**Background**

A distributor of laboratory instruments supplies the quality laboratories of tablet makers. It needs a bench disintegration tester with three stations: each dips a pharmacopoeial basket-rack in warm liquid until the tablets in it have fallen apart. Operators run different batches side by side. The maker is an instrument builder with sheet-metal, machining, plastics and electronics shops, and regular suppliers of castings, mouldings, glass, coatings, drives and controls. About 300 testers a year are wanted.

**Goals**

- Start, time and stop each station separately.
- Stroke 55 mm within 1 mm, at 30 to 32 strokes a minute, with rise and fall taking equal time.
- At the lowest point, the mesh hangs 25 mm within 2 mm above the beaker's floor.
- Carry 3 N at each station beyond the empty rack and moving parts, for tablets, clinging liquid and drag.
- Hold the liquid at 37 °C within 0.5 °C, with settings up to 45 °C.
- Keep the tablets in view from the front.
- Let the operator change one beaker without tools while the other stations run.

**Constraints**

- Beakers: 1000 ml low form, 110 mm across, 121 mm at the rim, 146 mm high.
- Racks: 90 mm across, with six glass tubes 77.5 mm long, 25.5 mm outside and 21.5 mm inside; mesh openings 2.0 mm; loose discs 20.7 by 9.5 mm.
- Bench space: 600 mm wide, 350 mm deep and 470 mm high, without the mains plug. Dry mass at most 25 kg.
- Supply 220 V, 50 Hz; 600 W in all.
- Test liquids are water, dilute hydrochloric acid and buffers. Splashes and daily wiping are normal.
- Heating must stop by itself if a fault takes its surroundings past 60 °C, or if liquid runs low.

# The design

**What has to move, and how hard**

A rack with six tubes at 25 g, its plates, posts, discs and hanger comes to about 0.4 kg. I allow 0.2 kg for the moving part of the lift, and the brief adds 3 N. That makes about 9 N to raise. At 31 strokes a minute and a 27.5 mm throw the peak speed is 89 mm/s and the acceleration 0.3 m/s², so inertia hardly counts. The torque at mid-stroke is 9 N × 0.0275 m = 0.25 N·m.

The harder case is a jammed rack. I limit the motor to 1.1 N·m, which is 40 N at mid-stroke. A crank gains force towards its dead centres: 30° away it gives 80 N. I size the lift's steel for 80 N.

**Three lifts behind one wall**

One shaft could drive all three racks, but separate starts and stops would then need three clutches. I give each station its own motor.

Drives above the beakers would be the obvious place. The top of a raised hanger stands at 317 mm, and my drive frame is 174 mm high. Together that is 491 mm, over the 470 mm limit, with bearings above the test liquid. So the drives stand in a cabinet at the rear, and a thin arm reaches forward from each through a vertical slot.

For the stroke I compare a connecting rod, a reversing screw and a slotted yoke. A screw leaves the stroke to software. An in-line connecting rod gives equal times, but a rod of three throws needs some 80 mm more height. The yoke gives a pure sine in the shortest frame, and the stroke is simply twice the crank's throw. The roller is a 626 bearing, 19 mm across, in a slot 19.06 mm wide. The slot is 76 mm long and leaves 1 mm beyond the roller at each end.

The load hangs 109.5 mm in front of the roller. In a plain bush 45 mm long, with friction of 0.2, the drag would be 2 × 0.2 × 109.5 / 45 = 0.97 of the load, which would double the force that the motor has to give. I therefore use two long ball bushes on hardened 8 mm rods, 96 mm apart. Rods, motor and sensor all mount on one folded steel frame, which can be built and tried on the bench.

The motor is a 24 V gear motor rated at 0.5 N·m, twice the need. It runs at 60 rpm unloaded. Its encoder lets the controller hold 31 rpm, whatever the mains frequency. A flag on the crank counts strokes and finds the top for parking.

**Getting a beaker out**

A beaker must rise 132 mm to leave its place, and the arm is in the way. The arm therefore plugs into the slider between two cheeks and under a cross pin, held by a ball detent. I estimate a pull of 15 N to free it, still to be tested. The operator unhooks the rack, pulls the arm and lifts the beaker, stepping it 4 mm forward past the edge of the control head.

The arm is quarter-hard 304 strip, 3 by 11 mm, and 8 mm high inside the slider. With 80 N at its tip, the bending moment at that step is about 6.6 N·m over 32 mm³, or 208 MPa. I expect a yield point near 500 MPa. The step's sharp inside corner still needs a radius and a stress sum.

With its arm at the top of the stroke, a rack must rise about 68 mm until it clears the beaker's rim. Between its top screws and the arm there are about 71 mm. So the arms must park near the top.

**Warm water that one can see through**

Three heated metal blocks would hide the tablets and need three control loops. One clear water bath shows everything and needs one heater. I build it from 6 mm cast acrylic, routed and solvent bonded. Its top locates the beakers, which stand on rings 25 mm high so that water flows beneath them. At 140 mm pitch the rims are 19 mm apart, and the heater unit takes the right-hand end.

The control board may draw 2.4 A at 24 V, or 58 W. Through a supply of 85 % efficiency that is 68 W, so a 500 W element keeps the total at 568 W. Bath and beakers hold about 8.3 l. From 20 to 37 °C takes 8.3 × 4186 × 17 / 500 = 1180 s, or 20 minutes without losses; the beakers will lag behind. A pump of 300 l/h turns over the bath's 6 l in little more than a minute.

The water mark is at 146.5 mm above the bench. With one beaker out, the water falls to about 133 mm. The float switch opens near 130 mm, so the other stations stay warm if the bath was filled to its mark. With all three out it falls to 117 mm and heating stops, while the element's hot zone, which begins at 116.5 mm, is only just covered. A separate bimetal cut-out breaks the heater's circuit at 55 °C without any software.

Heater, pump, probe and switches hang from one aluminium plate that rests on the bath and lifts off. Its cable is gripped in the hood and again inside the cabinet, and an arch of slack pays out 250 mm. No cable moves with an arm. Mains, pump and sensor cores share this cable, with earthed screens round the two low-voltage pairs.

**Sheet, bar and a few mouldings**

At 300 a year, laser-cut and folded steel suits the base, cabinet and brackets. They are 1.5 mm, welded and powder coated; the loose rear cover is 1.2 mm. The drive frames and the cable's anchor are 2.5 mm. Rod blocks, sliders and cranks are 6061 aluminium, sawn or milled. Rack metal is 316 stainless steel because it meets acid. Of the pieces made to my drawings, only the hood and the discs are moulded. The discs' draft is shared about the nominal size, 20.6 to 20.8 mm, which keeps their full height close to 20.7 mm.

The panel carries three timers and a temperature display under one unbroken film, so it can be wiped. Drain slots in the base let spills fall through, and the power supply stands on 6 mm spacers.

**Putting it together**

The electrics go on the open base, and the finished cabinet is lowered over them and screwed from below. Each drive enters from the rear and takes four screws. The bath slides onto two pins that centre it within 0.5 mm, and the heater unit drops in. Beakers, arms and racks follow. The drive frame slides 2 mm either way in its slots, to set the mesh with a 25 mm gauge. For service, eight screws free the rear cover.

**Check against the brief**

- Separate stations: met, with a motor and timer each.
- Stroke: met at 55 mm; the yoke's play can change it by 0.06 mm at most, which leaves the throw 0.47 mm of error.
- Rate of 30 to 32: 31 is set; regulation under load is to be tested. Equal rise and fall: the yoke gives it at steady speed; to be tested under load.
- Mesh height: 25 mm as drawn, set by gauge; the scatter of beakers and racks must still be summed against the 2 mm.
- Load of 3 N: met, at half the motor's rated torque.
- 37 °C within 0.5 °C, and 45 °C: to be tested, with the beakers' offset from the bath's probe.
- Tablets in view: met, through clear acrylic and glass, with the heater unit beside the beakers.
- Beaker change without tools: to be tested. The beaker passes the head's edge with about 0.5 mm after its 4 mm step, and the arm's pull is an estimate. If rims scatter more, the head's overhang must shrink.
- Beakers and racks: met, at the brief's sizes as drawn.
- Splashes, wiping and acid: open until the arm slots are sealed.
- Size: met, 540 by 305 by 420 mm, over the mains switch, of 600 by 350 by 470 mm.
- Mass: met by estimate, 22 kg dry of 25 kg.
- Power: 568 W of 600 W by estimate, so not shown; the element's tolerance and the supply's efficiency have to be measured.
- Heating stops: the cut-out opens at 55 °C; overshoot is to be tested. At low water the float does it, about 13 mm above the hot zone, unless processor or relay fails.

Some weak spots stay open. The float acts through processor and relay; if either fails at low water, only the cut-out and the element's own fuse remain. The float must also open a second relay in the heater's circuit, without the processor. The arm slots have a slit mask but no bellows, and some vapour will enter, so bellows must be added. The bath has no drain, which avoids a leak but means siphoning or carrying it. Filled to the brim, the tester weighs about 34 kg, or 8.6 kg on each foot if evenly shared. On a bench that isn't flat, one foot can carry half of it, 34 / 2 = 17 kg. Feet 20 mm across and rated at 9 kg would be overloaded by 8 kg, so I use feet 25 mm across, rated at 20 kg. These may be harder, and their grip on a wet bench has to be tried. There is no emergency stop; the mains switch cuts everything, but from the rear, and the risk assessment must settle whether that is enough. A jam 12° from dead centre gives 40 / sin 12° = 192 N, which takes the arm to 500 MPa. The controller must lower the motor's limit there, and this must be tried.

design.py (build123d, millimetres) builds the pieces and their assembly, and ends with product, the parts list, where each made piece names the folder of its shop programs. Its other words: bodies: what moves as one, the first standing still; joins: how the copies of a body hold; joints: a tree, each at 0 in the pose drawn; loops: pins that close a linkage; cables: drawn only; order: each copy with the way it comes from, and how far; show: about six seconds of the product at work; carries: the load of its use; yearly: how many are made in a year; spec: the ratings, loads, sizes and flows of such a product; drives: what moves each axis; tools: tool points with their payload. Part 1 of 3:

FILE: design.py
"""Three-station tablet disintegration tester: three cranks dip three baskets in beakers that stand in a heated water bath."""

import math

from build123d import *


# Base
WIDTH, DEPTH, HEIGHT = 540, 300, 420
SHEET, BEND = 1.5, 1  # painted sheet and its inside radius
FOOT_D, FOOT_H, FOOT_SEAT = 25, 12, 3.4
FOOT_X, FOOT_Y = 251, 130
BASE_H = 20
DECK = FOOT_H + BASE_H  # top of the base
CORNER_GAP = 0.2  # between the skirts at a corner of the base
RAIL_W, RAIL_L, RAIL_ACCESS = 30, 532, 10  # channel that carries two feet
DRAIN_W, DRAIN_L, DRAIN_PITCH, DRAIN_COUNT, DRAIN_ROWS = 3, 40, 90, 5, 21  # spills fall through before and behind the cabinet's floor lip

# Cabinet
FACE_Y, CHIN_Z, OVERHANG, PANEL_TILT = 20, 338, 31, 6
INNER_W = WIDTH - 2 * SHEET
INSIDE_Y = FACE_Y + SHEET
COVER_T, COVER_GAP = 1.2, 0.5  # rear cover
LIP_Y = DEPTH / 2 - COVER_T  # the cover's seat
FLANGE, FLANGE_HOLE = 18, 11  # lips and angles, and their screws from the outer corner
REAR_ANGLE_L, REAR_ANGLE_Z, REAR_ANGLE_HOLES = 364, 218, (-160, 0, 160)
FLOOR_ANGLE_L, FLOOR_ANGLE_Y, FLOOR_ANGLE_HOLES = 86, 85, (-22, 22)
LIP_HOLES_X = (-110, 110)
ANGLE_HOLE_X = INNER_W / 2 - FLANGE_HOLE
CABINET_SCREWS = [(x, FACE_Y + FLANGE_HOLE) for x in LIP_HOLES_X] + [(s * ANGLE_HOLE_X, FLOOR_ANGLE_Y + y) for s in (-1, 1) for y in FLOOR_ANGLE_HOLES]
COVER_SCREWS = [(x, HEIGHT - FLANGE_HOLE) for x in LIP_HOLES_X] + [(s * ANGLE_HOLE_X, REAR_ANGLE_Z + z) for s in (-1, 1) for z in REAR_ANGLE_HOLES]
VENT_W, VENT_L, VENT_PITCH, VENT_COUNT, VENT_FIELDS = 4, 40, 14, 16, ((0, 95), (0, 370))
ARM_SLOT_W, ARM_SLOT_L, ARM_SLOT_Z = 9, 76, 283
MASK_W, MASK_L, MASK_T, MASK_SLIT = 24, 92, 1, 6  # black mask behind each slot
CORD_Z, CORD_D, GROMMET_HOLE = 222, 9.5, 14  # the heater cable behind the hood
CORE_D, PAIR_D = 2.2, 3.2  # a mains core of 0.75 mm2, and a pair of 0.34 mm2 in its screen and sleeve
ANCHOR_X, ANCHOR_Z, ANCHOR_W, ANCHOR_L, ANCHOR_REACH = 240, 165, 40, 35, 21  # shelf whose bushing grips the heater cable inside
SLACK_Y, SLACK_Z = 120, 320  # an arch of cable ahead of the anchor pays out 250 when the heater unit is lifted off

# Panel: x as in the product, y up the slope from the overlay's middle
PANEL_Z = 378.5
OVERLAY_L, OVERLAY_W, OVERLAY_T, OVERLAY_R = 520, 61, 0.3, 5
FILM_T = 0.125  # the unbroken face film, thin enough to press the keys through
DISPLAY_FIRST, DISPLAY_PITCH, DISPLAY_Y = -91, 90, -4
DISPLAYS = [(DISPLAY_FIRST + k * DISPLAY_PITCH, DISPLAY_Y) for k in range(4)]
DISPLAY_L, DISPLAY_W, DISPLAY_H, DISPLAY_BORDER = 37.6, 19, 8, 3
DIGIT_PITCH, DISPLAY_ROWS, PIN_PITCH, DISPLAY_PIN_HOLE = 12.7, 15.24, 2.54, 0.8  # 0.56 inch display
KEY_OFFSET, KEY_ROWS, HEAT_KEYS_X = 36, (8.5, -9.5), (216, 236)
KEYS = [(x + KEY_OFFSET, y) for x, _ in DISPLAYS[:3] for y in KEY_ROWS] + [(x, KEY_ROWS[1]) for x in HEAT_KEYS_X]
KEY_W, KEY_PINS = 11.5, (6.5, 4.5)
LAMP_Y, LAMP_D = 11.5, 3
LAMPS = [(x, LAMP_Y) for x in HEAT_KEYS_X]
PANEL_PLAY = 0.4  # round displays, keys and lamps
BOARD_T, BOARD_HOLE, BOARD_SPACER = 1.6, 3.2, 8
KEY_TOP = BOARD_SPACER + SHEET + OVERLAY_T  # above the board; the powder on both sides of the panel gives the caps their play under the film
DISPLAY_BOARD_X, DISPLAY_BOARD_W = (-128, 246), 52
BOARD_STUDS = [(x, y) for x in (-120, *(x + KEY_OFFSET for x, _ in DISPLAYS[:3]), sum(HEAT_KEYS_X) / 2) for y in (-21, 21)]
RIBBON_X = -116  # the display cable runs down between the first two drives

# Bath
MAT_D, MAT_T = 168, 3
BATH_L, BATH_W, BATH_H, BATH_T = 538, 162, 163, 6
BATH_Y = -68  # middle of the bath, and of the beakers
BATH_Z = DECK + MAT_T
BATH_TOP = BATH_Z + BATH_H
DOCK_PITCH = 290  # two pins behind the bath centre it under the baskets
DOCK_TAB_W, DOCK_TAB_L, DOCK_NOTCH, DOCK_FLARE = 30, 6.5, 5.2, 3  # forks behind the bath's floor; their play takes the acrylic's growth
STATION_FIRST, STATION_PITCH = -190, 140
STATIONS = [STATION_FIRST + k * STATION_PITCH for k in range(3)]
PORT_D, PORT_Y, PORTS_X = 8, 60, (-252, STATIONS[0] + STATION_PITCH / 2, STATIONS[1] + STATION_PITCH / 2, STATIONS[2] + STATION_PITCH / 2, 252)
MARK_X, MARK_Z, MARK_L, MARK_W, MARK_DEEP = -238.5, 146.5, 47, 2, 0.4  # the water level is read by it
PEDESTAL_D, PEDESTAL_BORE, PEDESTAL_H = 40, 32, 25
BEAKER_D, BEAKER_H, BEAKER_WALL, BEAKER_RIM, BEAKER_HOLE = 110, 146, 2, 121, 113  # 1000 ml low-form beaker, ISO 3819
BEAKER_Z = BATH_Z + BATH_T + PEDESTAL_H
SPOUT_TURNS = (2, 4, 8)
TICK_ML, TICK_COUNT, TICK_FROM, TICK_ARC, TICK_W, TICK_DEEP = 100, 9, 10, 14, 0.8, 0.2  # the beaker's scale; where it starts and how far it runs, in degrees

# Basket, to the pharmacopoeia; z = 0 under the mesh
BASKET_D, TUBE_CIRCLE, POST_CIRCLE = 90, 58, 78
TUBE_COUNT, FIRST_TUBE, POST_COUNT = 6, 30, 3  # the first tube's angle from the first post
TUBE_D, TUBE_BORE, TUBE_L, TUBE_HOLE, TUBE_PLAY = 25.5, 21.5, 77.5, 26, 1.5  # the end play outlasts the scatter of glass and cast sheet
TUBE_PLATE_T, STEEL_PLATE_T, STEEL_PLATE_HOLE = 6, 1, 22
MESH_OPENING, MESH_WIRE = 2, 0.6
MESH_T = 2 * MESH_WIRE
POST_D, POST_L, POST_THREAD, POST_CHAMFER = 6, TUBE_L + TUBE_PLAY - 2 * TUBE_PLATE_T, 7, 0.3
BASKET_TOP = MESH_T + TUBE_L + TUBE_PLAY + STEEL_PLATE_T
DISC_D, DISC_H, DISC_HOLE, DISC_CIRCLE, DISC_DRAFT = 20.7, 9.5, 2, 12, 0.6  # diameters at half height; the pharmacopoeia holds the outside within 0.15
DISC_GROOVE_TOP, DISC_GROOVE_BOTTOM = (9.5, 2.55), (1.6, 1.6)  # width and depth
HANGER_D, HANGER_L, HANGER_STUD, HANGER_RELIEF = 10, 88, 16, (3.8, 2)
FORK_W, FORK_DEEP, PIN_D, PIN_DOWN, PIN_HOLE = 3.5, 22, 3, 5, 2.98
BASKET_TURNS = (-14, 48, 30)

# Lift
STROKE, MESH_CLEAR, STROKES_A_MINUTE = 55, 25, 31
THROW = STROKE / 2
CRANK_ANGLES = (35, 20, 25)
LIFTS = [THROW * (1 + math.cos(math.radians(a))) for a in CRANK_ANGLES]
ARM_H, ARM_T, ARM_TIP, ARM_SEAT, NOTCH_W = 11, 3, 5, 8.5, 3.3  # the pin lies ARM_SEAT above the arm's lower edge
MESH_LOW = BEAKER_Z + BEAKER_WALL + MESH_CLEAR
ARM_LOW = MESH_LOW + BASKET_TOP + HANGER_L - PIN_DOWN - ARM_SEAT
ROD_D, ROD_L, ROD_PITCH, ROD_Y, ROD_Z = 8, 170, 96, 36.5, 255  # the rod blocks stand 6 clear of the brackets
BUSH_D, BUSH_L, BUSH_SPAN, BUSH_GROOVE, BUSH_ROOT, CIRCLIP_T = 15, 45, 35, 1.1, 14.3, 1  # LM8LUU
SLIDER_L, SLIDER_W, SLIDER_H = 116, 20, 32.6  # fits between the circlips of the shortest bush
CIRCLIP_Z = BUSH_SPAN / 2 - BUSH_GROOVE
ARM_REACH = ROD_Y - BATH_Y  # from the notch to the slider's middle
ARM_TAIL = ARM_REACH + SLIDER_W / 2
CHEEKS_W, CHEEK_H, ARM_PLAY, ARM_MOUTH = 20, 14, 0.2, 1.5  # the arm plugs in between two cheeks, and pulls out to free the beaker
TANG_H, TANG_FLAT, TANG_RELIEF, TANG_NOSE = 8, 5, 1, 2  # the arm's inner end; it bears on its flat and under the rear pin
TANG_PIN_Y, TANG_PLAY = 6.5, 0.3  # the front pin stops the arm's shoulder, and clears the tang
TANG_PINS = [(-TANG_PIN_Y, TANG_H + TANG_PLAY + PIN_D / 2), (TANG_PIN_Y, TANG_H + PIN_D / 2)]  # y, and height above the slider
DETENT_D, RAMP_DEEP, RAMP_ANGLE = 2.4, 1, 20  # the ball's seat in the tang, and the bevel that lifts the ball
PLUNGER_D, PLUNGER_L, PLUNGER_BALL, PLUNGER_STROKE = 5, 12, 3, 0.9
BALL_OUT = ARM_PLAY + (PLUNGER_BALL - math.sqrt(PLUNGER_BALL**2 - DETENT_D**2)) / 2  # how far the seated ball stands out
ROLLER_BORE, ROLLER_SPLIT, ROLLER_D, ROLLER_W = 6, 10.2, 19, 6  # bearing 626
YOKE_L, YOKE_W = 76, ROLLER_D + 0.06
CRANK_Z = ARM_LOW + THROW - SLIDER_H / 2
CRANK_Y, CRANK_W, CRANK_T, CRANK_TAIL, CRANK_BORE = 48.5, 20, 12, 16, 6.02  # front face and sizes of the crank
ROLLER_OFF, WAVE_GAP = 4, 0.7  # roller from the crank; the wave washer presses in any gap from 0.5 to 0.9
SPACER_D, SPACER_BORE, SPACER_L = 9, 6.1, ROLLER_OFF - WAVE_GAP
FLAG_T, FLAG_SCREWS, FLAG_THREAD, FLAG_ROOT, FLAG_REACH, FLAG_W = 1, (11, 19), 6, 7, 47, 7
SENSOR_BEAM, SENSOR_EARS, SENSOR_SCREWS = 44, 10, 19  # beam below the shaft, screws below the beam and apart
BRACKET_H, BRACKET_W, BRACKET_NUT = 46, 14, 10.5  # Z bracket, and its nut from the web's outside
MOUNT_X, MOUNT_Z, ADJUST = 22.5, 60, 2  # screws about the frame's middle; the frame slides by ADJUST either way
FRAME_Y = INSIDE_Y + BRACKET_H  # front of the frame
FRAME_W, FRAME_H, FRAME_T, FRAME_BEND, FRAME_LIP = 116, ROD_L + 4, 2.5, 2.5, 16
BLOCK_L, BLOCK_W, BLOCK_H, BLOCK_SCREWS, BLOCK_THREAD, BLOCK_BORE = 110, 40, 12, 72, 10, 8.02
BLOCK_ROD = FRAME_Y - ROD_Y  # from the block's seat to its rods
LEAD_IN = 0.5
MOTOR_D, MOTOR_GEARS, MOTOR_CAN, MOTOR_CAN_L, MOTOR_ENCODER = 37, 24, 34.5, 30.8, 13
MOTOR_OFF, MOTOR_RING, MOTOR_BOSS, MOTOR_BOSS_H = 7, 31, 12, 6  # face of a 37 mm gear motor
SHAFT_D, SHAFT_L, SHAFT_FLAT, SHAFT_FLAT_L = 6, 21, 5.5, 12
MOTOR_HOLES = [(MOTOR_RING / 2 * math.cos(math.radians(a)), MOTOR_RING / 2 * math.sin(math.radians(a)) - MOTOR_OFF) for a in (30, 150, 210, 330, 90, 270)]
MOTOR_SCREWS = MOTOR_HOLES[:4]

# Heater unit: about the middle of its plate, z = 0 on the bath's top
UNIT_X, UNIT_Y = 208, -83
HOOD_W, HOOD_L, HOOD_H, HOOD_NOSE, HOOD_FLAT, HOOD_R = 80, 114, 39, 15, 43, 1.5
HOOD_WALL, HOOD_DRAFT = 2, 1
HOOD_BOSSES, BOSS_D, INSERT_D, INSERT_L, INSERT_HOLE_L, BOSS_CORE = (59, 88), 7.5, 4, 4, 6, 3.6
BUSHING_HOLE, BUSHING_FLATS, BUSHING_HEAD, BUSHING_TAIL, BUSHING_BORE = 15.9, 14.3, 8, 12, 9.2
PLATE_W, PLATE_L, PLATE_T, PLATE_R = 78, 112, 5, 2
OPENING_W, OPENING_L, OPENING_Y, OPENING_R = 70, 73, 5.5, 6  # in the bath's top
PUMP_Y, PUMP_W, PUMP_D, PUMP_H, PUMP_R = -8, 46, 38, 86, 5
INTAKE_W, INTAKE_H = 32, 41
DISH_X, DISH_W, DISH_H, DISH_DEEP = -1, 15, 40, 0.5  # the oval dish in the pump's front, half of it in the strainer
HOLDER_W, HOLDER_D, HOLDER_H, HOLDER_R, HOLDER_CHAMFER = 50, 42, 42, 5, 1
PUMP_SCREWS, PUMP_LEAD_Y, PUMP_LEAD_HOLE = 30, -10, 6
PILOT_D, PILOT_H, PILOT_HOLE = 11.6, 6, 12  # the holder's pilot lines the lead's way through the plate
HEATER_Y, HEATER_REACH, HEATER_LEGS, HEATER_TUBE, HEATER_HOLE, HEATER_THREAD, HEATER_TAB = 30, 140, 40, 8.5, 14.5, 16, 34
GASKET_D, GASKET_BORE, GASKET_T = 18, 14.2, 1.5  # DIN 7603: the glands seat metal on metal, and keep vapour out of the hood
LOCK_D, LOCK_BORE, LOCK_T = 24, 15, 1  # DIN 6798 A
LINK_L, LINK_W, LINK_T = 20, 10, 1.5  # earth link from the left gland to the earth screw
PLATE_EARTH = (-HEATER_LEGS / 2, HEATER_Y - LINK_L)
LEAD_SEAL_D, LEAD_SEAL_L = 6.8, 6
PROBE_AT, PROBE_L, PROBE_HEAD = (-30, 3), 100, 6
CUTOUT_AT, CUTOUT_D, CUTOUT_THREAD, CUTOUT_SHANK, CUTOUT_H, CUTOUT_TABS = (30, 3), 8, 10, 4.5, 19, 6  # its pocket dips as deep as the probe
FLOAT_Y, FLOAT_THREAD, FLOAT_STUB, FLOAT_STEM, FLOAT_L = 24, 8, 10, 7, 85  # behind the pump; it opens 17 under the water mark
FLOAT_D, FLOAT_H, FLOAT_TRAVEL, FLOAT_COLLAR = 18, 16, 6, 2

# Electrics on the base
SUPPLY_L, SUPPLY_W, SUPPLY_H, SUPPLY_SCREWS, SUPPLY_STEP, SUPPLY_PITCH = 129, 97, 30, (105, 77), 17, 9.5
SUPPLY_Y = FOOT_Y - SUPPLY_SCREWS[1] / 2  # its rear screws are reached through the rear rail
SUPPLY_SPACER = 6  # keeps the supply off a wet deck
SUPPLY_Z = DECK + SUPPLY_SPACER
SUPPLY_TERMINALS = [(SUPPLY_L / 2 - SUPPLY_STEP / 2, -SUPPLY_W / 2 + 3 + (k + 0.5) * SUPPLY_PITCH) for k in range(7)]  # L, N, earth, -, -, +, +
RELAY_AT, RELAY_SCREWS, RELAY_BASE, RELAY_TERMINALS, RELAY_SEAT = (145, 100), 47.6, 3, (48.6, 25.4), 14
CONTROL_AT, CONTROL_L, CONTROL_W, CONTROL_SCREWS, STANDOFF_L = (-160, 92), 150, 80, (140, 70), 10
CONTROL_Z = DECK - SHEET + STANDOFF_L
CHANNEL_PITCH, SOCKET_ROW, SOCKET_H = 34, 31, 7
MOTOR_SOCKETS = [(-54 + k * CHANNEL_PITCH, SOCKET_ROW) for k in range(3)]
SENSOR_SOCKETS = [(x + CHANNEL_PITCH / 2, y) for x, y in MOTOR_SOCKETS]
PUMP_SOCKET, RELAY_SOCKET, POWER_SOCKET, PROBE_SOCKET = (46, SOCKET_ROW), (59, SOCKET_ROW), (64, 0), (64, -20)
PANEL_SOCKET = (RIBBON_X - CONTROL_AT[0], -SOCKET_ROW)
BASE_EARTHS, CABINET_EARTH, COVER_EARTH = ((235, 80), (205, 68), (225, 48)), (140, FACE_Y + FLANGE_HOLE), (150, 120)
INLET_AT, INLET_CUT, INLET_SCREWS, INLET_T, INLET_TABS = (215, 100), (27.5, 47.5), 40, 3, 32  # IEC 60320 C14
INLET_Y, INLET_WINDOW = LIP_Y - COVER_GAP, (54, 56)  # the inlet's seat, and the cover's window round it
STAND_W, STAND_H, STAND_LIP = 66, 102, 16  # channel that carries the inlet
INLET_PINS = [(-7, -15.5), (7, -15.5), (0, -11.5)]  # live, neutral, earth
ROCKER_Y, ROCKER_TILT = 14, 9
SWITCH_TABS = [(x, ROCKER_Y + y) for y in (-3.5, 3.5) for x in (-4, 4)]
RING_T, RING_NECK, RING_L, RING_BARREL, SPRING_WASHER_T = 0.75, 7, 17, 3.3, 0.5

# Threads and standard holes
PITCH = {3: 0.5, 4: 0.7, 5: 0.8, 6: 1, 8: 1.25, 10: 1}  # M10 has the fine pitch
CLEAR = {3: 3.4, 4: 4.5, 5: 5.5}
CLINCH_HOLE, STANDOFF_HOLE, SINK_D, WASHER_T = 5.4, 4.2, 6.8, {4: 0.8, 5: 1}

ON = (Align.CENTER, Align.CENTER, Align.MIN)
UNDER = (Align.CENTER, Align.CENTER, Align.MAX)
UP, DOWN, FRONT, REAR, LEFT, RIGHT = (0, 0, 1), (0, 0, -1), (0, -1, 0), (0, 1, 0), (-1, 0, 0), (1, 0, 0)


def panel_y(z):
    """The sloped face's outside at height z."""
    return FACE_Y - OVERHANG + (z - CHIN_Z) * math.tan(math.radians(PANEL_TILT))


PANEL = Plane((0, panel_y(PANEL_Z), PANEL_Z), x_dir=RIGHT, z_dir=(0, -math.cos(math.radians(PANEL_TILT)), math.sin(math.radians(PANEL_TILT))))


def at(point, z_dir=UP, x_dir=None):
    """A place with its z axis along z_dir."""
    return Plane(point, x_dir=x_dir or (REAR if abs(z_dir[0]) == 1 else RIGHT), z_dir=z_dir).location


def grid(dx, dy, x=0, y=0):
    """The corners of a rectangle dx by dy about x, y."""
    return [(x + i * dx / 2, y + j * dy / 2) for i in (-1, 1) for j in (-1, 1)]


def folded(plane, corners, thickness=SHEET, radius=BEND):
    """The section of a folded sheet whose middle runs through the corners."""
    with BuildSketch(plane) as section:
        with BuildLine():
            FilletPolyline(*corners, radius=radius + thickness / 2)
        trace(line_width=thickness)
    return section.sketch


def blind_thread(d, depth):
    """A tapped hole down from z = 0, drilled three pitches deeper."""
    core, floor = (d - PITCH[d]) / 2, depth + 3 * PITCH[d]
    with BuildPart() as hole:
        with BuildSketch(Plane.XZ):
            Polygon((0, 0), (0, -floor - 0.6 * core), (core, -floor), (core, -depth), (d / 2, -depth), (d / 2, 0), align=None)
        revolve(axis=Axis.Z)
    return hole.part


def rims(part, radius):
    return [e for e in part.edges().filter_by(GeomType.CIRCLE) if abs(e.radius - radius) < 1e-4]


# ---------------------------------------------------------------- base and cabinet


def make_base():
    """A tray with four skirts; its top lies at z = 0."""
    corner, x, y, z = BEND + SHEET, (WIDTH - SHEET) / 2, (DEPTH - SHEET) / 2, -SHEET / 2
    with BuildPart() as base:
        extrude(folded(Plane.YZ, [(-y, -BASE_H), (-y, z), (y, z), (y, -BASE_H)]), amount=WIDTH / 2 - corner, both=True)
        extrude(folded(Plane.XZ, [(-x, -BASE_H), (-x, z), (x, z), (x, -BASE_H)]), amount=DEPTH / 2 - corner, both=True)
        with Locations((0, -y, -corner), (0, y, -corner)):
            Box(WIDTH, SHEET, BASE_H - corner, align=UNDER)  # the long skirts lap the short ones
        with Locations((-x, 0, -corner), (x, 0, -corner)):
            Box(SHEET, DEPTH - 2 * (SHEET + CORNER_GAP), BASE_H - corner, align=UNDER)
        with Locations(*CABINET_SCREWS):
            Hole(CLEAR[5] / 2, SHEET)  # wide, for the welded cabinet's scatter
        with Locations(*grid(*SUPPLY_SCREWS, y=SUPPLY_Y)):
            Hole(CLEAR[3] / 2, SHEET)
        with Locations(*grid(*CONTROL_SCREWS, *CONTROL_AT), *DOCK_PINS):
            Hole(STANDOFF_HOLE / 2, SHEET)
        with Locations(RELAY_AT), GridLocations(RELAY_SCREWS, 0, 2, 1):
            Hole(CLINCH_HOLE / 2, SHEET)
        with Locations(*BASE_EARTHS):
            Hole(4 / 2, SHEET)  # for clinch studs
        with BuildSketch():
            with Locations((0, FACE_Y + DRAIN_ROWS / 2)), GridLocations(DRAIN_PITCH, DRAIN_ROWS, DRAIN_COUNT, 2):
                SlotOverall(DRAIN_L, DRAIN_W)
        extrude(amount=-SHEET, mode=Mode.SUBTRACT)
    return base.part


def make_foot_rail():
    y, top = (RAIL_W - SHEET) / 2, BASE_H - SHEET
    with BuildPart() as rail:
        extrude(folded(Plane.YZ, [(-y, top), (-y, SHEET / 2), (y, SHEET / 2), (y, top)]), amount=RAIL_L / 2, both=True)
        with GridLocations(2 * FOOT_X, 0, 2, 1):
            Hole(CLINCH_HOLE / 2)
        with GridLocations(SUPPLY_SCREWS[0], 0, 2, 1):
            Hole(RAIL_ACCESS / 2)
    return rail.part


def make_cabinet_front():
    """Floor lip, face, chin, sloped panel, top and rear lip, from one blank; in the product's coordinates."""
    half = SHEET / 2
    low, chin, top = DECK + half, CHIN_Z + half, HEIGHT - half
    inward = half / math.cos(math.radians(PANEL_TILT))
    corners = [(FACE_Y + FLANGE, low), (FACE_Y + half, low), (FACE_Y + half, chin), (panel_y(chin) + inward, chin), (panel_y(top) + inward, top), (LIP_Y - half, top), (LIP_Y - half, HEIGHT - FLANGE)]
    with BuildPart() as front:
        extrude(folded(Plane.YZ, corners), amount=INNER_W / 2, both=True)
        with BuildSketch(Plane.XZ.offset(-FACE_Y)):
            with Locations(*[(x, ARM_SLOT_Z) for x in STATIONS]):
                SlotOverall(ARM_SLOT_L, ARM_SLOT_W, rotation=90)
            with Locations((UNIT_X, CORD_Z)):
                Circle(GROMMET_HOLE / 2)
        extrude(amount=-SHEET, mode=Mode.SUBTRACT)
        with BuildSketch(PANEL):
            with Locations(*DISPLAYS):
                RectangleRounded(DISPLAY_L + 2 * PANEL_PLAY, DISPLAY_W + 2 * PANEL_PLAY, 0.5)
            with Locations(*KEYS):
                RectangleRounded(KEY_W + 2 * PANEL_PLAY, KEY_W + 2 * PANEL_PLAY, 1.5)
            with Locations(*LAMPS):
                Circle(LAMP_D / 2 + PANEL_PLAY)
            with Locations(*BOARD_STUDS):
                Circle(3 / 2)  # for clinch studs, under the overlay
        extrude(amount=-2 * SHEET, mode=Mode.SUBTRACT)
        with Locations(*[at((x, FACE_Y + FLANGE_HOLE, DECK), DOWN) for x in LIP_HOLES_X], *[at((x, LIP_Y, HEIGHT - FLANGE_HOLE), REAR) for x in LIP_HOLES_X]):
            Hole(CLINCH_HOLE / 2, 2 * SHEET)
        with Locations(at((*CABINET_EARTH, DECK), DOWN)):
            Hole(4 / 2, 2 * SHEET)
    return front.part


def make_side_panel():
    """Lies flat: x is the product's y, and y its z."""
    with BuildPart() as side:
        with BuildSketch() as outline:
            Polygon((FACE_Y, DECK), (DEPTH / 2, DECK), (DEPTH / 2, HEIGHT), (panel_y(HEIGHT), HEIGHT), (panel_y(CHIN_Z), CHIN_Z), (FACE_Y, CHIN_Z), align=None)
            fillet([v for v in outline.vertices() if v.X < 0], BEND + SHEET)
            fillet([v for v in outline.vertices() if v.X >= FACE_Y and v.Y > DECK], BEND)
        extrude(amount=SHEET)
    return side.part


def angle(length, holes):
    """An equal angle along z with its outer corner at the origin; the leg along x takes the nuts."""
    with BuildPart() as strip:
        extrude(folded(Plane.XY, [(FLANGE, SHEET / 2), (SHEET / 2, SHEET / 2), (SHEET / 2, FLANGE)]), amount=length / 2, both=True)
        with Locations(*[at((FLANGE_HOLE, 0, z), FRONT) for z in holes]):
            Hole(CLINCH_HOLE / 2)
    return strip.part


def make_rear_angle():
    return angle(REAR_ANGLE_L, REAR_ANGLE_HOLES)


def make_floor_angle():
    return angle(FLOOR_ANGLE_L, FLOOR_ANGLE_HOLES)


def make_bracket():
    """Its foot is spot-welded on z = 0; its nut stands on the z axis."""
    web, top = BRACKET_NUT - SHEET / 2, BRACKET_H - SHEET / 2
    with BuildPart() as bracket:
        extrude(folded(Plane.XZ, [(BRACKET_NUT - FLANGE, top), (web, top), (web, SHEET / 2), (BRACKET_NUT - SHEET + FLANGE, SHEET / 2)]), amount=BRACKET_W / 2, both=True)
        Hole(CLINCH_HOLE / 2)
    return bracket.part


def bushing_hole():
    """Round with two flats, for a strain relief."""
    with BuildSketch() as hole:
        Circle(BUSHING_HOLE / 2)
        Rectangle(BUSHING_HOLE, BUSHING_FLATS, mode=Mode.INTERSECT)
    return hole.sketch


def make_cord_anchor():
    """Its foot is spot-welded on y = 0; the bushing seats on z = 0."""
    half, hole = FRAME_T / 2, bushing_hole()
    with BuildPart() as anchor:
        extrude(folded(Plane.YZ, [(ANCHOR_L, -half), (half, -half), (half, FLANGE)], FRAME_T, FRAME_BEND), amount=ANCHOR_W / 2, both=True)
        extrude(Pos(0, ANCHOR_REACH) * hole, amount=-FRAME_T, mode=Mode.SUBTRACT)
    return anchor.part


def make_inlet_stand():
    """A channel that is welded upright on the base; the inlet seats on z = 0, and y is up from its foot."""
    x = (STAND_W - SHEET) / 2
    with BuildPart() as stand:
        extrude(folded(Plane.XZ, [(-x, -STAND_LIP), (-x, -SHEET / 2), (x, -SHEET / 2), (x, -STAND_LIP)]), amount=STAND_H, dir=REAR)
        with BuildSketch():
            with Locations((0, INLET_AT[1] - DECK)):
                RectangleRounded(*INLET_CUT, 2)
                with GridLocations(INLET_SCREWS, 0, 2, 1):
                    Circle(CLEAR[3] / 2)
        extrude(amount=-SHEET, mode=Mode.SUBTRACT)
    return stand.part


def make_rear_cover():
    """Lies flat, inside up: x as in the product, y is its z."""
    low, high = DECK + COVER_GAP, HEIGHT - BEND - SHEET
    with BuildPart() as cover:
        with BuildSketch():
            with Locations((0, (low + high) / 2)):
                RectangleRounded(INNER_W - 2 * COVER_GAP, high - low, 2)
            with Locations(*COVER_SCREWS):
                Circle(CLEAR[5] / 2, mode=Mode.SUBTRACT)  # wide, for the welded cabinet's scatter
            with Locations(COVER_EARTH):
                Circle(4 / 2, mode=Mode.SUBTRACT)
            with Locations(*VENT_FIELDS), GridLocations(VENT_PITCH, 0, VENT_COUNT, 1):
                SlotOverall(VENT_L, VENT_W, rotation=90, mode=Mode.SUBTRACT)
            with Locations(INLET_AT):
                RectangleRounded(*INLET_WINDOW, 3, mode=Mode.SUBTRACT)
        extrude(amount=COVER_T)
    return cover.part


def make_overlay():
    """The membrane's dark, self-adhesive back layer; the painted panel shows as a border round each display."""
    with BuildPart() as overlay:
        with BuildSketch():
            RectangleRounded(OVERLAY_L, OVERLAY_W, OVERLAY_R)
            with Locations(*DISPLAYS):
                RectangleRounded(DISPLAY_L + 2 * DISPLAY_BORDER + 1, DISPLAY_W + 2 * DISPLAY_BORDER - 0.5, 1, mode=Mode.SUBTRACT)
            with Locations(*KEYS):
                RectangleRounded(KEY_W + 2 * PANEL_PLAY, KEY_W + 2 * PANEL_PLAY, 1.5, mode=Mode.SUBTRACT)
            with Locations(*LAMPS):
                Circle(LAMP_D / 2 + PANEL_PLAY, mode=Mode.SUBTRACT)
        extrude(amount=OVERLAY_T)
    return overlay.part


def make_face_film():
    """The membrane's clear face: it seals the panel, and the keys are pressed through it."""
    with BuildPart() as film:
        with BuildSketch():
            RectangleRounded(OVERLAY_L, OVERLAY_W, OVERLAY_R)
        extrude(amount=FILM_T)
    return film.part


def make_slot_mask():
    with BuildPart() as mask:
        with BuildSketch():
            RectangleRounded(MASK_W, MASK_L, 3)
            SlotOverall(ARM_SLOT_L, MASK_SLIT, rotation=90, mode=Mode.SUBTRACT)
        extrude(amount=MASK_T)
    return mask.part


def make_display_board():
    left, right = DISPLAY_BOARD_X
    with BuildPart() as board:
        with BuildSketch():
            with Locations(((left + right) / 2, 0)):
                Rectangle(right - left, DISPLAY_BOARD_W)
            with Locations(*BOARD_STUDS):
                Circle(BOARD_HOLE / 2, mode=Mode.SUBTRACT)
            with Locations(*DISPLAYS), GridLocations(PIN_PITCH, DISPLAY_ROWS, 6, 2):
                Circle(DISPLAY_PIN_HOLE / 2, mode=Mode.SUBTRACT)
            with Locations(*KEYS), GridLocations(*KEY_PINS, 2, 2):
                Circle(0.55, mode=Mode.SUBTRACT)
            with Locations(*LAMPS), GridLocations(PIN_PITCH, 0, 2, 1):
                Circle(0.45, mode=Mode.SUBTRACT)
        extrude(amount=BOARD_T)
    return board.part


def make_control_board():
    with BuildPart() as board:
        Box(CONTROL_L, CONTROL_W, BOARD_T, align=ON)
        with GridLocations(*CONTROL_SCREWS, 2, 2):
            Hole(BOARD_HOLE / 2)
    return board.part


# ---------------------------------------------------------------- drive


def make_drive_frame():
    """Its front lies on z = 0 and its lips point to -z; y is up, from the middle between the rod blocks."""
    x, shaft = (FRAME_W - FRAME_T) / 2, CRANK_Z - ROD_Z
    with BuildPart() as frame:
        extrude(folded(Plane.XZ, [(-x, -FRAME_LIP), (-x, -FRAME_T / 2), (x, -FRAME_T / 2), (x, -FRAME_LIP)], FRAME_T, FRAME_BEND), amount=FRAME_H / 2, both=True)
        with BuildSketch():
            with GridLocations(2 * MOUNT_X, 2 * MOUNT_Z, 2, 2):
                SlotCenterToCenter(2 * ADJUST, CLEAR[4] + 0.3, rotation=90)
            with GridLocations(BLOCK_SCREWS, ROD_L - BLOCK_H, 2, 2):
                Circle(CLEAR[4] / 2)
            with Locations((0, shaft)):
                Circle(MOTOR_BOSS / 2 + 0.15)
                with Locations(*MOTOR_SCREWS):
                    Circle(CLEAR[3] / 2)
            with Locations((0, shaft - SENSOR_BEAM - SENSOR_EARS)), GridLocations(SENSOR_SCREWS, 0, 2, 1):
                Circle(3 / 2)  # M3
        extrude(amount=-FRAME_T, mode=Mode.SUBTRACT)
    return frame.part


def make_rod_block():
    """Seats on the frame at y = 0; the rods run along z."""
    thread = blind_thread(4, BLOCK_THREAD)
    with BuildPart() as block:
        Box(BLOCK_L, BLOCK_W, BLOCK_H, align=(Align.CENTER, Align.MAX, Align.CENTER))
        with Locations((0, -BLOCK_ROD)), GridLocations(ROD_PITCH, 0, 2, 1):
            Hole(BLOCK_BORE / 2)
        chamfer(rims(block, BLOCK_BORE / 2), LEAD_IN)
        with Locations(*[at((s * BLOCK_SCREWS / 2, 0, 0), REAR) for s in (-1, 1)]):
            add(thread, mode=Mode.SUBTRACT)
        with Locations(*[at((s * ROD_PITCH / 2, -BLOCK_W, 0), FRONT) for s in (-1, 1)]):
            Hole(4 / 2, BLOCK_W - BLOCK_ROD)  # M4, for the set screws
    return block.part


def arm_socket():
    """The gap between the slider's cheeks, flared toward the cabinet's face."""
    left, right, mouth = -ARM_T / 2, ARM_T / 2 + ARM_PLAY, -SLIDER_W / 2
    with BuildSketch() as gap:
        Polygon((left - ARM_MOUTH, mouth), (right + ARM_MOUTH, mouth), (right, mouth + ARM_MOUTH), (right, -mouth), (left, -mouth), (left, mouth + ARM_MOUTH), align=None)
    return gap.sketch


def make_slider():
    """The yoke: the roller runs in its slot, and the arm plugs in on its top, between the cheeks and under two pins."""
    top, socket = SLIDER_H / 2, arm_socket()
    with BuildPart() as slider:
        Box(SLIDER_L, SLIDER_W, SLIDER_H)
        with Locations((0, 0, top)):
            Box(CHEEKS_W, SLIDER_W, CHEEK_H, align=ON)
        extrude(Pos(0, 0, top) * socket, amount=CHEEK_H, dir=UP, mode=Mode.SUBTRACT)
        with BuildSketch(Plane.XZ):
            SlotOverall(YOKE_L, YOKE_W)
        extrude(amount=SLIDER_W, both=True, mode=Mode.SUBTRACT)
        with GridLocations(ROD_PITCH, 0, 2, 1):
            Hole(BUSH_D / 2)  # H7
        chamfer(rims(slider, BUSH_D / 2), LEAD_IN)
        with Locations(*[at((CHEEKS_W / 2, y, top + z), RIGHT) for y, z in TANG_PINS]):
            Hole(PIN_HOLE / 2, CHEEKS_W)
        with Locations(at((CHEEKS_W / 2, 0, top + TANG_H / 2), RIGHT)):
            Hole(PLUNGER_D / 2, CHEEKS_W / 2)  # M5
    return slider.part


def make_crank():
    """Its front lies on z = 0; the roller stands on +x and the set screw on +y."""
    thread = blind_thread(3, FLAG_THREAD)
    with BuildPart() as crank:
        with BuildSketch():
            with Locations(((THROW - CRANK_TAIL) / 2, 0)):
                SlotCenterToCenter(THROW + CRANK_TAIL, CRANK_W)
        extrude(amount=-CRANK_T)
        Hole(CRANK_BORE / 2)
        chamfer(rims(crank, CRANK_BORE / 2), LEAD_IN)
        with Locations((THROW, 0)):
            Hole(5 / 2)  # M5
        with Locations(at((0, CRANK_W / 2, -CRANK_T / 2), REAR)):
            Hole(4 / 2, CRANK_W / 2)  # M4
        with Locations(*[at((-x, 0, -CRANK_T), DOWN) for x in FLAG_SCREWS]):
            add(thread, mode=Mode.SUBTRACT)
    return crank.part


def make_roller_spacer():
    with BuildPart() as spacer:
        Cylinder(SPACER_D / 2, SPACER_L, align=ON)
        Hole(SPACER_BORE / 2)
    return spacer.part


def make_index_flag():
    """Breaks the sensor's beam at the top of the stroke."""
    wide, neck = 2 * FLAG_W, FLAG_SCREWS[1] + FLAG_W
    with BuildPart() as flag:
        with BuildSketch() as outline:
            Polygon((-FLAG_ROOT, -wide / 2), (-FLAG_ROOT, wide / 2), (-neck, wide / 2), (-neck - FLAG_W, FLAG_W / 2), (-FLAG_REACH, FLAG_W / 2), (-FLAG_REACH, -FLAG_W / 2), (-neck - FLAG_W, -FLAG_W / 2), (-neck, -wide / 2), align=None)
            fillet(outline.vertices(), 1)
            with Locations(*[(-x, 0) for x in FLAG_SCREWS]):
                Circle(CLEAR[3] / 2, mode=Mode.SUBTRACT)
        extrude(amount=FLAG_T)
    return flag.part


def make_lift_arm():
    """Lies flat: x runs from the notch toward the cabinet, y up from the lower edge; the ball bears on its top."""
    seat, shoulder = ARM_SEAT + (NOTCH_W - PIN_D) / 2, ARM_REACH - TANG_PIN_Y - PIN_D / 2
    ramp = RAMP_DEEP / math.tan(math.radians(RAMP_ANGLE))
    with BuildPart() as arm:
        with BuildSketch() as outline:
            Polygon((-ARM_TIP, 0), (ARM_TAIL - SLIDER_W + TANG_FLAT, 0), (ARM_TAIL, TANG_RELIEF), (ARM_TAIL, TANG_H), (shoulder, TANG_H), (shoulder, ARM_H), (-ARM_TIP, ARM_H), align=None)
            fillet(outline.vertices().group_by(Axis.X)[0].sort_by(Axis.Y)[0], 4)
            fillet(outline.vertices().group_by(Axis.X)[-1], TANG_NOSE)
            with Locations((0, seat + ARM_H / 2)):
                SlotCenterToCenter(ARM_H, NOTCH_W, rotation=90, mode=Mode.SUBTRACT)
            fillet(outline.vertices().group_by(Axis.Y)[-1].sort_by(Axis.X)[:-1], 1.5)
            with Locations((ARM_REACH, TANG_H / 2)):
                Circle(DETENT_D / 2, mode=Mode.SUBTRACT)
        extrude(amount=ARM_T)
        with BuildSketch(Plane.XZ):
            Polygon((ARM_TAIL - ramp, ARM_T), (ARM_TAIL, ARM_T - RAMP_DEEP), (ARM_TAIL, ARM_T), align=None)
        extrude(amount=-ARM_H, mode=Mode.SUBTRACT)
    return arm.part


# ---------------------------------------------------------------- basket


def make_hanger_rod():
    """Its shoulder lies on z = 0; the pin runs along x through the fork."""
    root, relief = HANGER_RELIEF
    with BuildPart() as rod:
        Cylinder(HANGER_D / 2, HANGER_L, align=ON)
        chamfer(rod.edges().group_by(Axis.Z)[-1], LEAD_IN)
        Cylinder(root / 2, relief, align=UNDER)
        with Locations((0, 0, -relief)):
            Cylinder(5 / 2, HANGER_STUD - relief, align=UNDER)  # M5
        chamfer(rod.edges().group_by(Axis.Z)[0], LEAD_IN)
        with Locations((0, 0, HANGER_L)):
            Box(FORK_W, HANGER_D, FORK_DEEP, align=UNDER, mode=Mode.SUBTRACT)
        with Locations(at((0, 0, HANGER_L - PIN_DOWN), RIGHT)):
            Hole(PIN_HOLE / 2)
    return rod.part


def basket_plate(thickness, hole):
    with BuildPart() as plate:
        Cylinder(BASKET_D / 2, thickness, align=ON)
        Hole(CLEAR[5] / 2)
        with PolarLocations(TUBE_CIRCLE / 2, TUBE_COUNT, FIRST_TUBE):
            Hole(hole / 2)
        with PolarLocations(POST_CIRCLE / 2, POST_COUNT):
            Hole(CLEAR[3] / 2)
    return plate.part


def make_tube_plate():
    return basket_plate(TUBE_PLATE_T, TUBE_HOLE)


def make_steel_plate():
    """Traps the tubes from above, and clamps the mesh from below."""
    return basket_plate(STEEL_PLATE_T, STEEL_PLATE_HOLE)


def make_tie_post():
    thread = blind_thread(3, POST_THREAD)
    with BuildPart() as post:
        Cylinder(POST_D / 2, POST_L, align=ON)
        chamfer(post.edges().filter_by(GeomType.CIRCLE), POST_CHAMFER)
        with Locations(at((0, 0, 0), DOWN), at((0, 0, POST_L))):
            add(thread, mode=Mode.SUBTRACT)
    return post.part


def make_disc():
    """Rides on the tablet: five holes, and four V grooves that open upward."""
    taper = DISC_H * math.tan(math.radians(DISC_DRAFT))
    bottom, top = (DISC_D + taper) / 2, (DISC_D - taper) / 2
    with BuildPart() as groove:
        for z, r, (width, depth) in ((0, bottom, DISC_GROOVE_BOTTOM), (DISC_H, top, DISC_GROOVE_TOP)):
            root, rim = r - depth, math.sqrt(r**2 - (width / 2) ** 2)
            with BuildSketch(Plane.XY.offset(z)):
                Polygon((root, 0), (root + 1.3 * (rim - root), -0.65 * width), (r + 2, -0.65 * width), (r + 2, 0.65 * width), (root + 1.3 * (rim - root), 0.65 * width), align=None)
        loft(ruled=True)
    with BuildPart() as disc:
        Cone(bottom, top, DISC_H, align=ON)
        with PolarLocations(0, 4, 45):
            add(groove.part, mode=Mode.SUBTRACT)
        with Locations((0, 0), *PolarLocations(DISC_CIRCLE / 2, 4).local_locations):
            Cone((DISC_HOLE + taper) / 2, (DISC_HOLE - taper) / 2, DISC_H, align=ON, mode=Mode.SUBTRACT)
    return disc.part


# ---------------------------------------------------------------- bath


def panel(length, width, thickness=BATH_T):
    with BuildPart() as sheet:
        Box(length, width, thickness, align=ON)
    return sheet.part


def make_mat():
    with BuildPart() as mat:
        with BuildSketch():
            Rectangle(WIDTH, MAT_D)
            with Locations((0, MAT_D / 2)), GridLocations(DOCK_PITCH, 0, 2, 1):
                SlotCenterToCenter(DOCK_NOTCH, 2 * DOCK_NOTCH, rotation=90, mode=Mode.SUBTRACT)  # clears the dock pins
        extrude(amount=MAT_T)
    return mat.part


def make_bath_floor():
    """Pushed home, its two forks stop on the dock pins."""
    rear, end = BATH_W / 2, BATH_W / 2 + DOCK_TAB_L
    with BuildPart() as floor:
        with BuildSketch() as outline:
            Rectangle(BATH_L, BATH_W)
            with Locations((0, rear + DOCK_TAB_L / 2)), GridLocations(DOCK_PITCH, 0, 2, 1):
                Rectangle(DOCK_TAB_W, DOCK_TAB_L)
            fillet([v for v in outline.vertices() if v.Y > 0 and abs(v.X) < BATH_L / 2 - 1], DOCK_NOTCH / 2)
            with Locations((0, end)), GridLocations(DOCK_PITCH, 0, 2, 1):
                SlotOverall(2 * DOCK_TAB_L, DOCK_NOTCH, rotation=90, mode=Mode.SUBTRACT)
            chamfer([v for v in outline.vertices().group_by(Axis.Y)[-1] if abs(abs(v.X) - DOCK_PITCH / 2) < DOCK_NOTCH], DOCK_FLARE)
        extrude(amount=BATH_T)
    return floor.part


def make_bath_rear():
    return panel(BATH_L, BATH_H - BATH_T)


def make_bath_end():
    return panel(BATH_W - 2 * BATH_T, BATH_H - BATH_T)


def make_bath_front():
    with BuildPart() as front:
        Box(BATH_L, BATH_H - BATH_T, BATH_T, align=ON)
        with BuildSketch(Plane.XY.offset(BATH_T)):
            with Locations((MARK_X, MARK_Z - (BATH_Z + BATH_T + BATH_TOP) / 2)):
                SlotOverall(MARK_L, MARK_W)
        extrude(amount=-MARK_DEEP, mode=Mode.SUBTRACT)
    return front.part


def make_bath_top():
    with BuildPart() as top:
        with BuildSketch():
            Rectangle(BATH_L - 2 * BATH_T, BATH_W - 2 * BATH_T)
            with Locations(*[(x, 0) for x in STATIONS]):
                Circle(BEAKER_HOLE / 2, mode=Mode.SUBTRACT)
            with Locations(*[(x, s * PORT_Y) for x in PORTS_X for s in (-1, 1)]):
                Circle(PORT_D / 2, mode=Mode.SUBTRACT)  # vents and thermometer ports
            with Locations((UNIT_X, UNIT_Y + OPENING_Y - BATH_Y)):
                RectangleRounded(OPENING_W, OPENING_L, OPENING_R, mode=Mode.SUBTRACT)
        extrude(amount=BATH_T)
    return top.part


def make_pedestal():
    with BuildPart() as ring:
        Cylinder(PEDESTAL_D / 2, PEDESTAL_H, align=ON)
        Hole(PEDESTAL_BORE / 2)
    return ring.part


# ---------------------------------------------------------------- heater unit


def hood_body(wall=0.0):
    """The wedge; with a wall, the room inside it."""
    slope = math.atan2(HOOD_H - HOOD_NOSE, HOOD_L - HOOD_FLAT)
    knee, roof = HOOD_L / 2 - HOOD_FLAT + wall * math.tan(slope / 2), HOOD_H - wall
    with BuildPart() as body:
        with BuildSketch():
            Rectangle(HOOD_W - 2 * wall, HOOD_L - 2 * wall)
        extrude(amount=HOOD_H + 1, taper=HOOD_DRAFT)
        with BuildSketch(Plane.YZ):
            Polygon((-HOOD_L / 2, 0), (HOOD_L / 2, 0), (HOOD_L / 2, roof), (knee, roof), (-HOOD_L / 2, HOOD_NOSE - wall / math.cos(slope)), align=None)
        extrude(amount=HOOD_W, both=True, mode=Mode.INTERSECT)
        fillet([e for e in body.edges() if e.center().Z > 1], HOOD_R if not wall else 0.5)
    return body.part


def hood_boss():
    """Cored up to the roof, with a seat for an insert at its foot."""
    flare = math.tan(math.radians(0.5))
    with BuildPart() as boss:
        with BuildSketch(Plane.XZ):
            Polygon((INSERT_D / 2, 0), (BOSS_D / 2, 0), (BOSS_D / 2 + HOOD_H * flare, HOOD_H), (BOSS_CORE / 2 - (HOOD_H - INSERT_HOLE_L) * flare, HOOD_H), (BOSS_CORE / 2, INSERT_HOLE_L), (INSERT_D / 2, INSERT_HOLE_L), align=None)
        revolve(axis=Axis.Z)
    return boss.part


def hood_cord_hole():
    outline = Plane.XZ.offset(-HOOD_L / 2 + 2 * HOOD_WALL) * Pos(0, CORD_Z - BATH_TOP - PLATE_T) * bushing_hole()
    with BuildPart() as hole:
        extrude(outline, amount=4 * HOOD_WALL, dir=REAR)
    return hole.part


def make_hood():
    outside, room, boss, cord_hole = hood_body(), hood_body(HOOD_WALL), hood_boss(), hood_cord_hole()
    with BuildPart() as hood:
        add(outside)
        add(room, mode=Mode.SUBTRACT)
        with GridLocations(*HOOD_BOSSES, 2, 2):
            add(boss)
        add(outside, mode=Mode.INTERSECT)
        add(cord_hole, mode=Mode.SUBTRACT)
    return hood.part


def make_heater_plate():
    with BuildPart() as plate:
        with BuildSketch():
            RectangleRounded(PLATE_W, PLATE_L, PLATE_R)
        extrude(amount=PLATE_T)
        with Locations((0, HEATER_Y)), GridLocations(HEATER_LEGS, 0, 2, 1):
            Hole(HEATER_HOLE / 2)
        with Locations((0, PUMP_Y)), GridLocations(PUMP_SCREWS, 0, 2, 1):
            Hole(CLEAR[4] / 2)
        with Locations((0, PUMP_Y + PUMP_LEAD_Y)):
            Hole(PILOT_HOLE / 2)
        with Locations(CUTOUT_AT):
            Hole(CUTOUT_THREAD / 2)  # M10 x 1
        with Locations((0, FLOAT_Y)):
            Hole(FLOAT_THREAD / 2)  # M8
        with Locations(PLATE_EARTH):
            Hole(4 / 2)  # M4
        with Locations(PROBE_AT):
            Hole(6 / 2)  # M6
        with Locations(*[at((x, y, 0), DOWN) for x, y in grid(*HOOD_BOSSES)]):
            CounterSinkHole(CLEAR[3] / 2, SINK_D / 2, counter_sink_angle=90)
    return plate.part


def make_earth_link():
    """Bonds the heater's sheath to the earth screw; the gland stands on the z axis."""
    with BuildPart() as link:
        with BuildSketch():
            Circle(LOCK_D / 2)
            with Locations((0, -LINK_L / 2)):
                SlotCenterToCenter(LINK_L, LINK_W, rotation=90)
            Circle(HEATER_HOLE / 2, mode=Mode.SUBTRACT)
            with Locations((0, -LINK_L)):
                Circle(CLEAR[4] / 2, mode=Mode.SUBTRACT)
        extrude(amount=LINK_T)
    return link.part


def make_pump_holder():
    """Hangs from z = 0."""
    with BuildPart() as holder:
        with BuildSketch():
            RectangleRounded(HOLDER_W, HOLDER_D, HOLDER_R)
        extrude(amount=-HOLDER_H)
        chamfer(holder.edges().group_by(Axis.Z)[0], HOLDER_CHAMFER)
        with GridLocations(PUMP_SCREWS, 0, 2, 1):
            Hole(CLEAR[4] / 2)
        with Locations((0, PUMP_LEAD_Y)):
            Cylinder(PILOT_D / 2, PILOT_H, align=ON)
            chamfer(holder.edges().group_by(Axis.Z)[-1], LEAD_IN)
            Hole(PUMP_LEAD_HOLE / 2)
    return holder.part

# ---------------------------------------------------------------- bought: glass and mesh


def make_beaker():
    """The spout points to -y."""
    r, w, h, rim, heel, flare = BEAKER_D / 2, BEAKER_WALL, BEAKER_H, BEAKER_RIM / 2, 12, 12

    def trough(inset):
        with BuildPart() as lip:
            for y, half, low in ((-r + 9, 27, h - 15), (-r - 4, 17, h - 11), (-r - 14, 7, h - 8)):
                with BuildSketch(Plane.XZ.offset(-y + inset / 2)):
                    with BuildLine():
                        curve = Spline((-half + inset, h + inset / 2), (0, low + inset), (half - inset, h + inset / 2))
                        Line(curve @ 1, curve @ 0)
                    make_face()
            loft()
        return lip.part

    spout, channel = trough(0), trough(w)
    with BuildPart() as beaker:
        with BuildSketch(Plane.XZ):
            with BuildLine():
                Line((0, 0), (r - heel, 0))
                RadiusArc((r - heel, 0), (r, heel), -heel)
                Line((r, heel), (r, h - flare))
                TangentArc((r, h - flare), (rim, h - 1), tangent=(0, 1))
                Polyline((rim, h - 1), (rim - 1, h), (0, h), (0, 0))
            make_face()
        revolve(axis=Axis.Z)
        add(spout)
        with BuildSketch(Plane.XZ):
            with BuildLine():
                Line((0, w), (r - heel, w))
                RadiusArc((r - heel, w), (r - w, heel), w - heel)
                Line((r - w, heel), (r - w, h - flare))
                TangentArc((r - w, h - flare), (rim - 1, h + 1), tangent=(0, 1))
                Polyline((rim - 1, h + 1), (0, h + 1), (0, w))
            make_face()
        revolve(axis=Axis.Z, mode=Mode.SUBTRACT)
        add(channel, mode=Mode.SUBTRACT)
        with BuildSketch(Plane.YZ):
            Polygon((-rim + 2, h + 1), (-r - 16, h + 1), (-r - 16, h - 5), align=None)  # the lip droops
        extrude(amount=r, both=True, mode=Mode.SUBTRACT)
        step = 1000 * TICK_ML / (math.pi * (r - w) ** 2)
        with BuildSketch(Plane.XZ.rotated((0, 0, TICK_FROM))):
            with Locations(*[(r, w + k * step) for k in range(2, 2 + TICK_COUNT)]):
                Rectangle(2 * TICK_DEEP, TICK_W)
        revolve(axis=Axis.Z, revolution_arc=TICK_ARC, mode=Mode.SUBTRACT)
    return beaker.part


def make_glass_tube():
    with BuildPart() as tube:
        Cylinder(TUBE_D / 2, TUBE_L, align=ON)
        Hole(TUBE_BORE / 2)
    return tube.part


def make_mesh():
    """Woven cloth; its openings are drawn under the tubes only"""
    pitch = MESH_OPENING + MESH_WIRE
    centres = [p.position for p in PolarLocations(TUBE_CIRCLE / 2, TUBE_COUNT, FIRST_TUBE).local_locations]
    spots = [p for p in GridLocations(pitch, pitch, 35, 35).local_locations if min((p.position - c).length for c in centres) < TUBE_BORE / 2]
    holes = [p * Wire.make_rect(MESH_OPENING, MESH_OPENING) for p in spots] + [p * Wire.make_circle(CLEAR[3] / 2) for p in PolarLocations(POST_CIRCLE / 2, POST_COUNT).local_locations]
    with BuildPart() as mesh:
        extrude(Face(Wire.make_circle(BASKET_D / 2), holes), amount=MESH_T, dir=UP)
    return mesh.part


# ---------------------------------------------------------------- bought: drive parts


def make_gear_motor():
    """Its front lies on z = 0, the shaft on the z axis; the encoder's plug faces -y."""
    end = -MOTOR_GEARS - MOTOR_CAN_L
    with BuildPart() as motor:
        with Locations((0, -MOTOR_OFF)):
            Cylinder(MOTOR_D / 2, MOTOR_GEARS, align=UNDER)
            Cylinder(MOTOR_CAN / 2, -end, align=UNDER)
        fillet(motor.edges().group_by(Axis.Z)[0], 2)
        Cylinder(MOTOR_BOSS / 2, MOTOR_BOSS_H, align=ON)
        Cylinder(SHAFT_D / 2 + 0.03, 2 * MOTOR_BOSS_H, mode=Mode.SUBTRACT)
        with Locations(*MOTOR_HOLES):
            Hole(3 / 2, 3)
        with Locations((0, -MOTOR_OFF, end)):
            Cylinder(5, 2.5, align=UNDER)  # rear bearing
            with GridLocations(22, 0, 2, 1):
                Box(0.5, 3, 6, align=UNDER)  # brush terminals
        with Locations((0, -MOTOR_OFF, end - 2.5)):
            Cylinder(MOTOR_CAN / 2 - 1, BOARD_T, align=UNDER)  # encoder board
            Cylinder(7, MOTOR_ENCODER - 2.5, align=UNDER)  # its magnet
            with Locations((0, -11)):
                Box(15, 6, 7, align=UNDER)  # plug for six wires
    return motor.part


def make_gear_motor_shaft():
    with BuildPart() as shaft:
        with Locations((0, 0, SHAFT_L)):
            Cylinder(SHAFT_D / 2, SHAFT_L + MOTOR_BOSS_H - 0.1, align=UNDER)
        chamfer(shaft.edges().group_by(Axis.Z)[-1], LEAD_IN)
        with Locations((0, SHAFT_FLAT, SHAFT_L)):
            Box(SHAFT_D, SHAFT_D, SHAFT_FLAT_L, align=UNDER, mode=Mode.SUBTRACT)
    return shaft.part


def sleeve(outside, bore, length, align=ON):
    with BuildPart() as ring:
        Cylinder(outside / 2, length, align=align)
        Hole(bore / 2)
    return ring.part


def make_guide_rod():
    with BuildPart() as rod:
        Cylinder(ROD_D / 2, ROD_L)
        chamfer(rod.edges().filter_by(GeomType.CIRCLE), LEAD_IN)
    return rod.part


def make_linear_bush():
    """One end lies on z = 0."""
    seal = 0.03 * BUSH_D
    with BuildPart() as bush:
        Cylinder(BUSH_D / 2, BUSH_L, align=ON)
        chamfer(bush.edges().filter_by(GeomType.CIRCLE), 0.3)
        with Locations((0, 0, (BUSH_L - BUSH_SPAN) / 2), (0, 0, (BUSH_L + BUSH_SPAN) / 2 - BUSH_GROOVE)):
            Cylinder(BUSH_D, BUSH_GROOVE, align=ON, mode=Mode.SUBTRACT)
            Cylinder(BUSH_ROOT / 2, BUSH_GROOVE, align=ON)
        with Locations((0, 0, 0), (0, 0, BUSH_L - seal)):
            Cylinder(6.1, seal, align=ON, mode=Mode.SUBTRACT)  # the end seals lie a little inside
        Cylinder(ROD_D / 2 + 0.02, BUSH_L, align=ON, mode=Mode.SUBTRACT)
    return bush.part


def make_circlip():
    """DIN 471, 15 x 1; its gap faces -y."""
    inner, lug, gap = BUSH_ROOT / 2, 3.6, 3.3
    with BuildPart() as ring:
        with BuildSketch():
            with Locations((0, 0.4)):
                Circle(inner + 1.8)
            with Locations((0, -inner)):
                Rectangle(3 * gap, 2 * lug)
            Circle(inner + lug, mode=Mode.INTERSECT)
            Circle(inner, mode=Mode.SUBTRACT)
            with Locations((0, -inner)):
                Rectangle(gap, 4 * lug, mode=Mode.SUBTRACT)
            with Locations((0, -inner - 1.3)), GridLocations(2 * gap, 0, 2, 1):
                Circle(0.85, mode=Mode.SUBTRACT)  # for the pliers
        extrude(amount=CIRCLIP_T)
    return ring.part


def make_shoulder_screw():
    """ISO 7379; the shoulder seats on z = 0."""
    length = ROLLER_OFF + ROLLER_W
    with BuildPart() as screw:
        Cylinder(5 / 2, 9.5, align=UNDER)
        Cylinder(ROLLER_BORE / 2, length, align=ON)
        with Locations((0, 0, length)):
            Cylinder(5, 4.5, align=ON)
        with BuildSketch(Plane.XY.offset(length + 4.5)):
            RegularPolygon(1.5, 6, major_radius=False)
        extrude(amount=-2.4, mode=Mode.SUBTRACT)
    return screw.part


def make_plunger():
    """The body of a ball plunger; its nose lies on z = 0."""
    lip, slot = 0.2, 0.8
    with BuildPart() as body:
        Cylinder(PLUNGER_D / 2, PLUNGER_L, align=UNDER)
        chamfer(body.edges().filter_by(GeomType.CIRCLE), 0.4)
        Hole(PLUNGER_BALL / 2 - 0.05, lip)  # rolled in, keeps the ball
        with Locations((0, 0, -lip)):
            Cylinder(PLUNGER_BALL / 2 + 0.05, 0.6 * PLUNGER_L, align=UNDER, mode=Mode.SUBTRACT)  # room for the spring
        with Locations((0, 0, -PLUNGER_L)):
            Box(PLUNGER_D, slot, slot, align=ON, mode=Mode.SUBTRACT)
    return body.part


def make_plunger_ball():
    """Fully out of the nose."""
    with BuildPart() as ball:
        with Locations((0, 0, PLUNGER_STROKE - PLUNGER_BALL / 2)):
            Sphere(PLUNGER_BALL / 2)
    return ball.part


def make_index_sensor():
    """A slotted light barrier; it seats on z = 0 with its beam on the z axis, and its lead leaves along +x."""
    with BuildPart() as sensor:
        with Locations((0, -5)):
            Box(7, 16, 13.4, align=ON)
        with Locations((0, 0, 6.7)):
            Box(7, 14, 5, mode=Mode.SUBTRACT)
        with BuildSketch():
            with Locations((0, -SENSOR_EARS)):
                SlotCenterToCenter(SENSOR_SCREWS, 6)
        extrude(amount=3)
        with Locations((0, -SENSOR_EARS)), GridLocations(SENSOR_SCREWS, 0, 2, 1):
            Hole(CLEAR[3] / 2)
    return sensor.part


# ---------------------------------------------------------------- bought: heater unit


def make_heater_tube():
    """Seats under z = 0 and hangs down."""
    bend = HEATER_REACH - (HEATER_LEGS + HEATER_TUBE) / 2
    with BuildPart() as tube:
        with Locations((0, 0, -bend)), GridLocations(HEATER_LEGS, 0, 2, 1):
            Cylinder(HEATER_TUBE / 2, bend + HEATER_THREAD + 3, align=ON)
        with BuildSketch(Plane.XY.offset(-bend)):
            with Locations((HEATER_LEGS / 2, 0)):
                Circle(HEATER_TUBE / 2)
        revolve(axis=Axis((0, 0, -bend), REAR), revolution_arc=180)
    return tube.part


def make_heater_gland():
    with BuildPart() as gland:
        with BuildSketch():
            RegularPolygon(19 / 2, 6, major_radius=False)
        extrude(amount=-5)
        Cylinder(14 / 2, HEATER_THREAD, align=ON)
        Hole(HEATER_TUBE / 2)
    return gland.part


def make_heater_terminal():
    """Ceramic bead and 6.3 mm tab; it stands on the tube's end."""
    with BuildPart() as terminal:
        Cylinder(HEATER_TUBE / 2 - 0.5, 7, align=ON)
        Box(6.3, 0.8, 18.5, align=ON)
    return terminal.part


def pump_shell(wall=0):
    with BuildSketch() as outline:
        RectangleRounded(PUMP_W - 2 * wall, PUMP_D - 2 * wall, PUMP_R - wall)
    return outline.sketch


def make_pump_intake():
    """The grey strainer that wraps the pump's upper left corner."""
    with BuildPart() as intake:
        extrude(pump_shell(), amount=-INTAKE_H)
        extrude(pump_shell(1.5), amount=-INTAKE_H, mode=Mode.SUBTRACT)
        with Locations((-PUMP_W / 2, -PUMP_D / 2)):
            Box(2 * INTAKE_W, PUMP_D / 2, INTAKE_H, align=UNDER, mode=Mode.INTERSECT)
    return intake.part


def pump_dish():
    with BuildPart() as dish:
        with BuildSketch(Plane.XZ.offset(PUMP_D / 2)):
            with Locations((DISH_X, -INTAKE_H)):
                Ellipse(DISH_W / 2, DISH_H / 2)
        extrude(amount=-DISH_DEEP)
    return dish.part
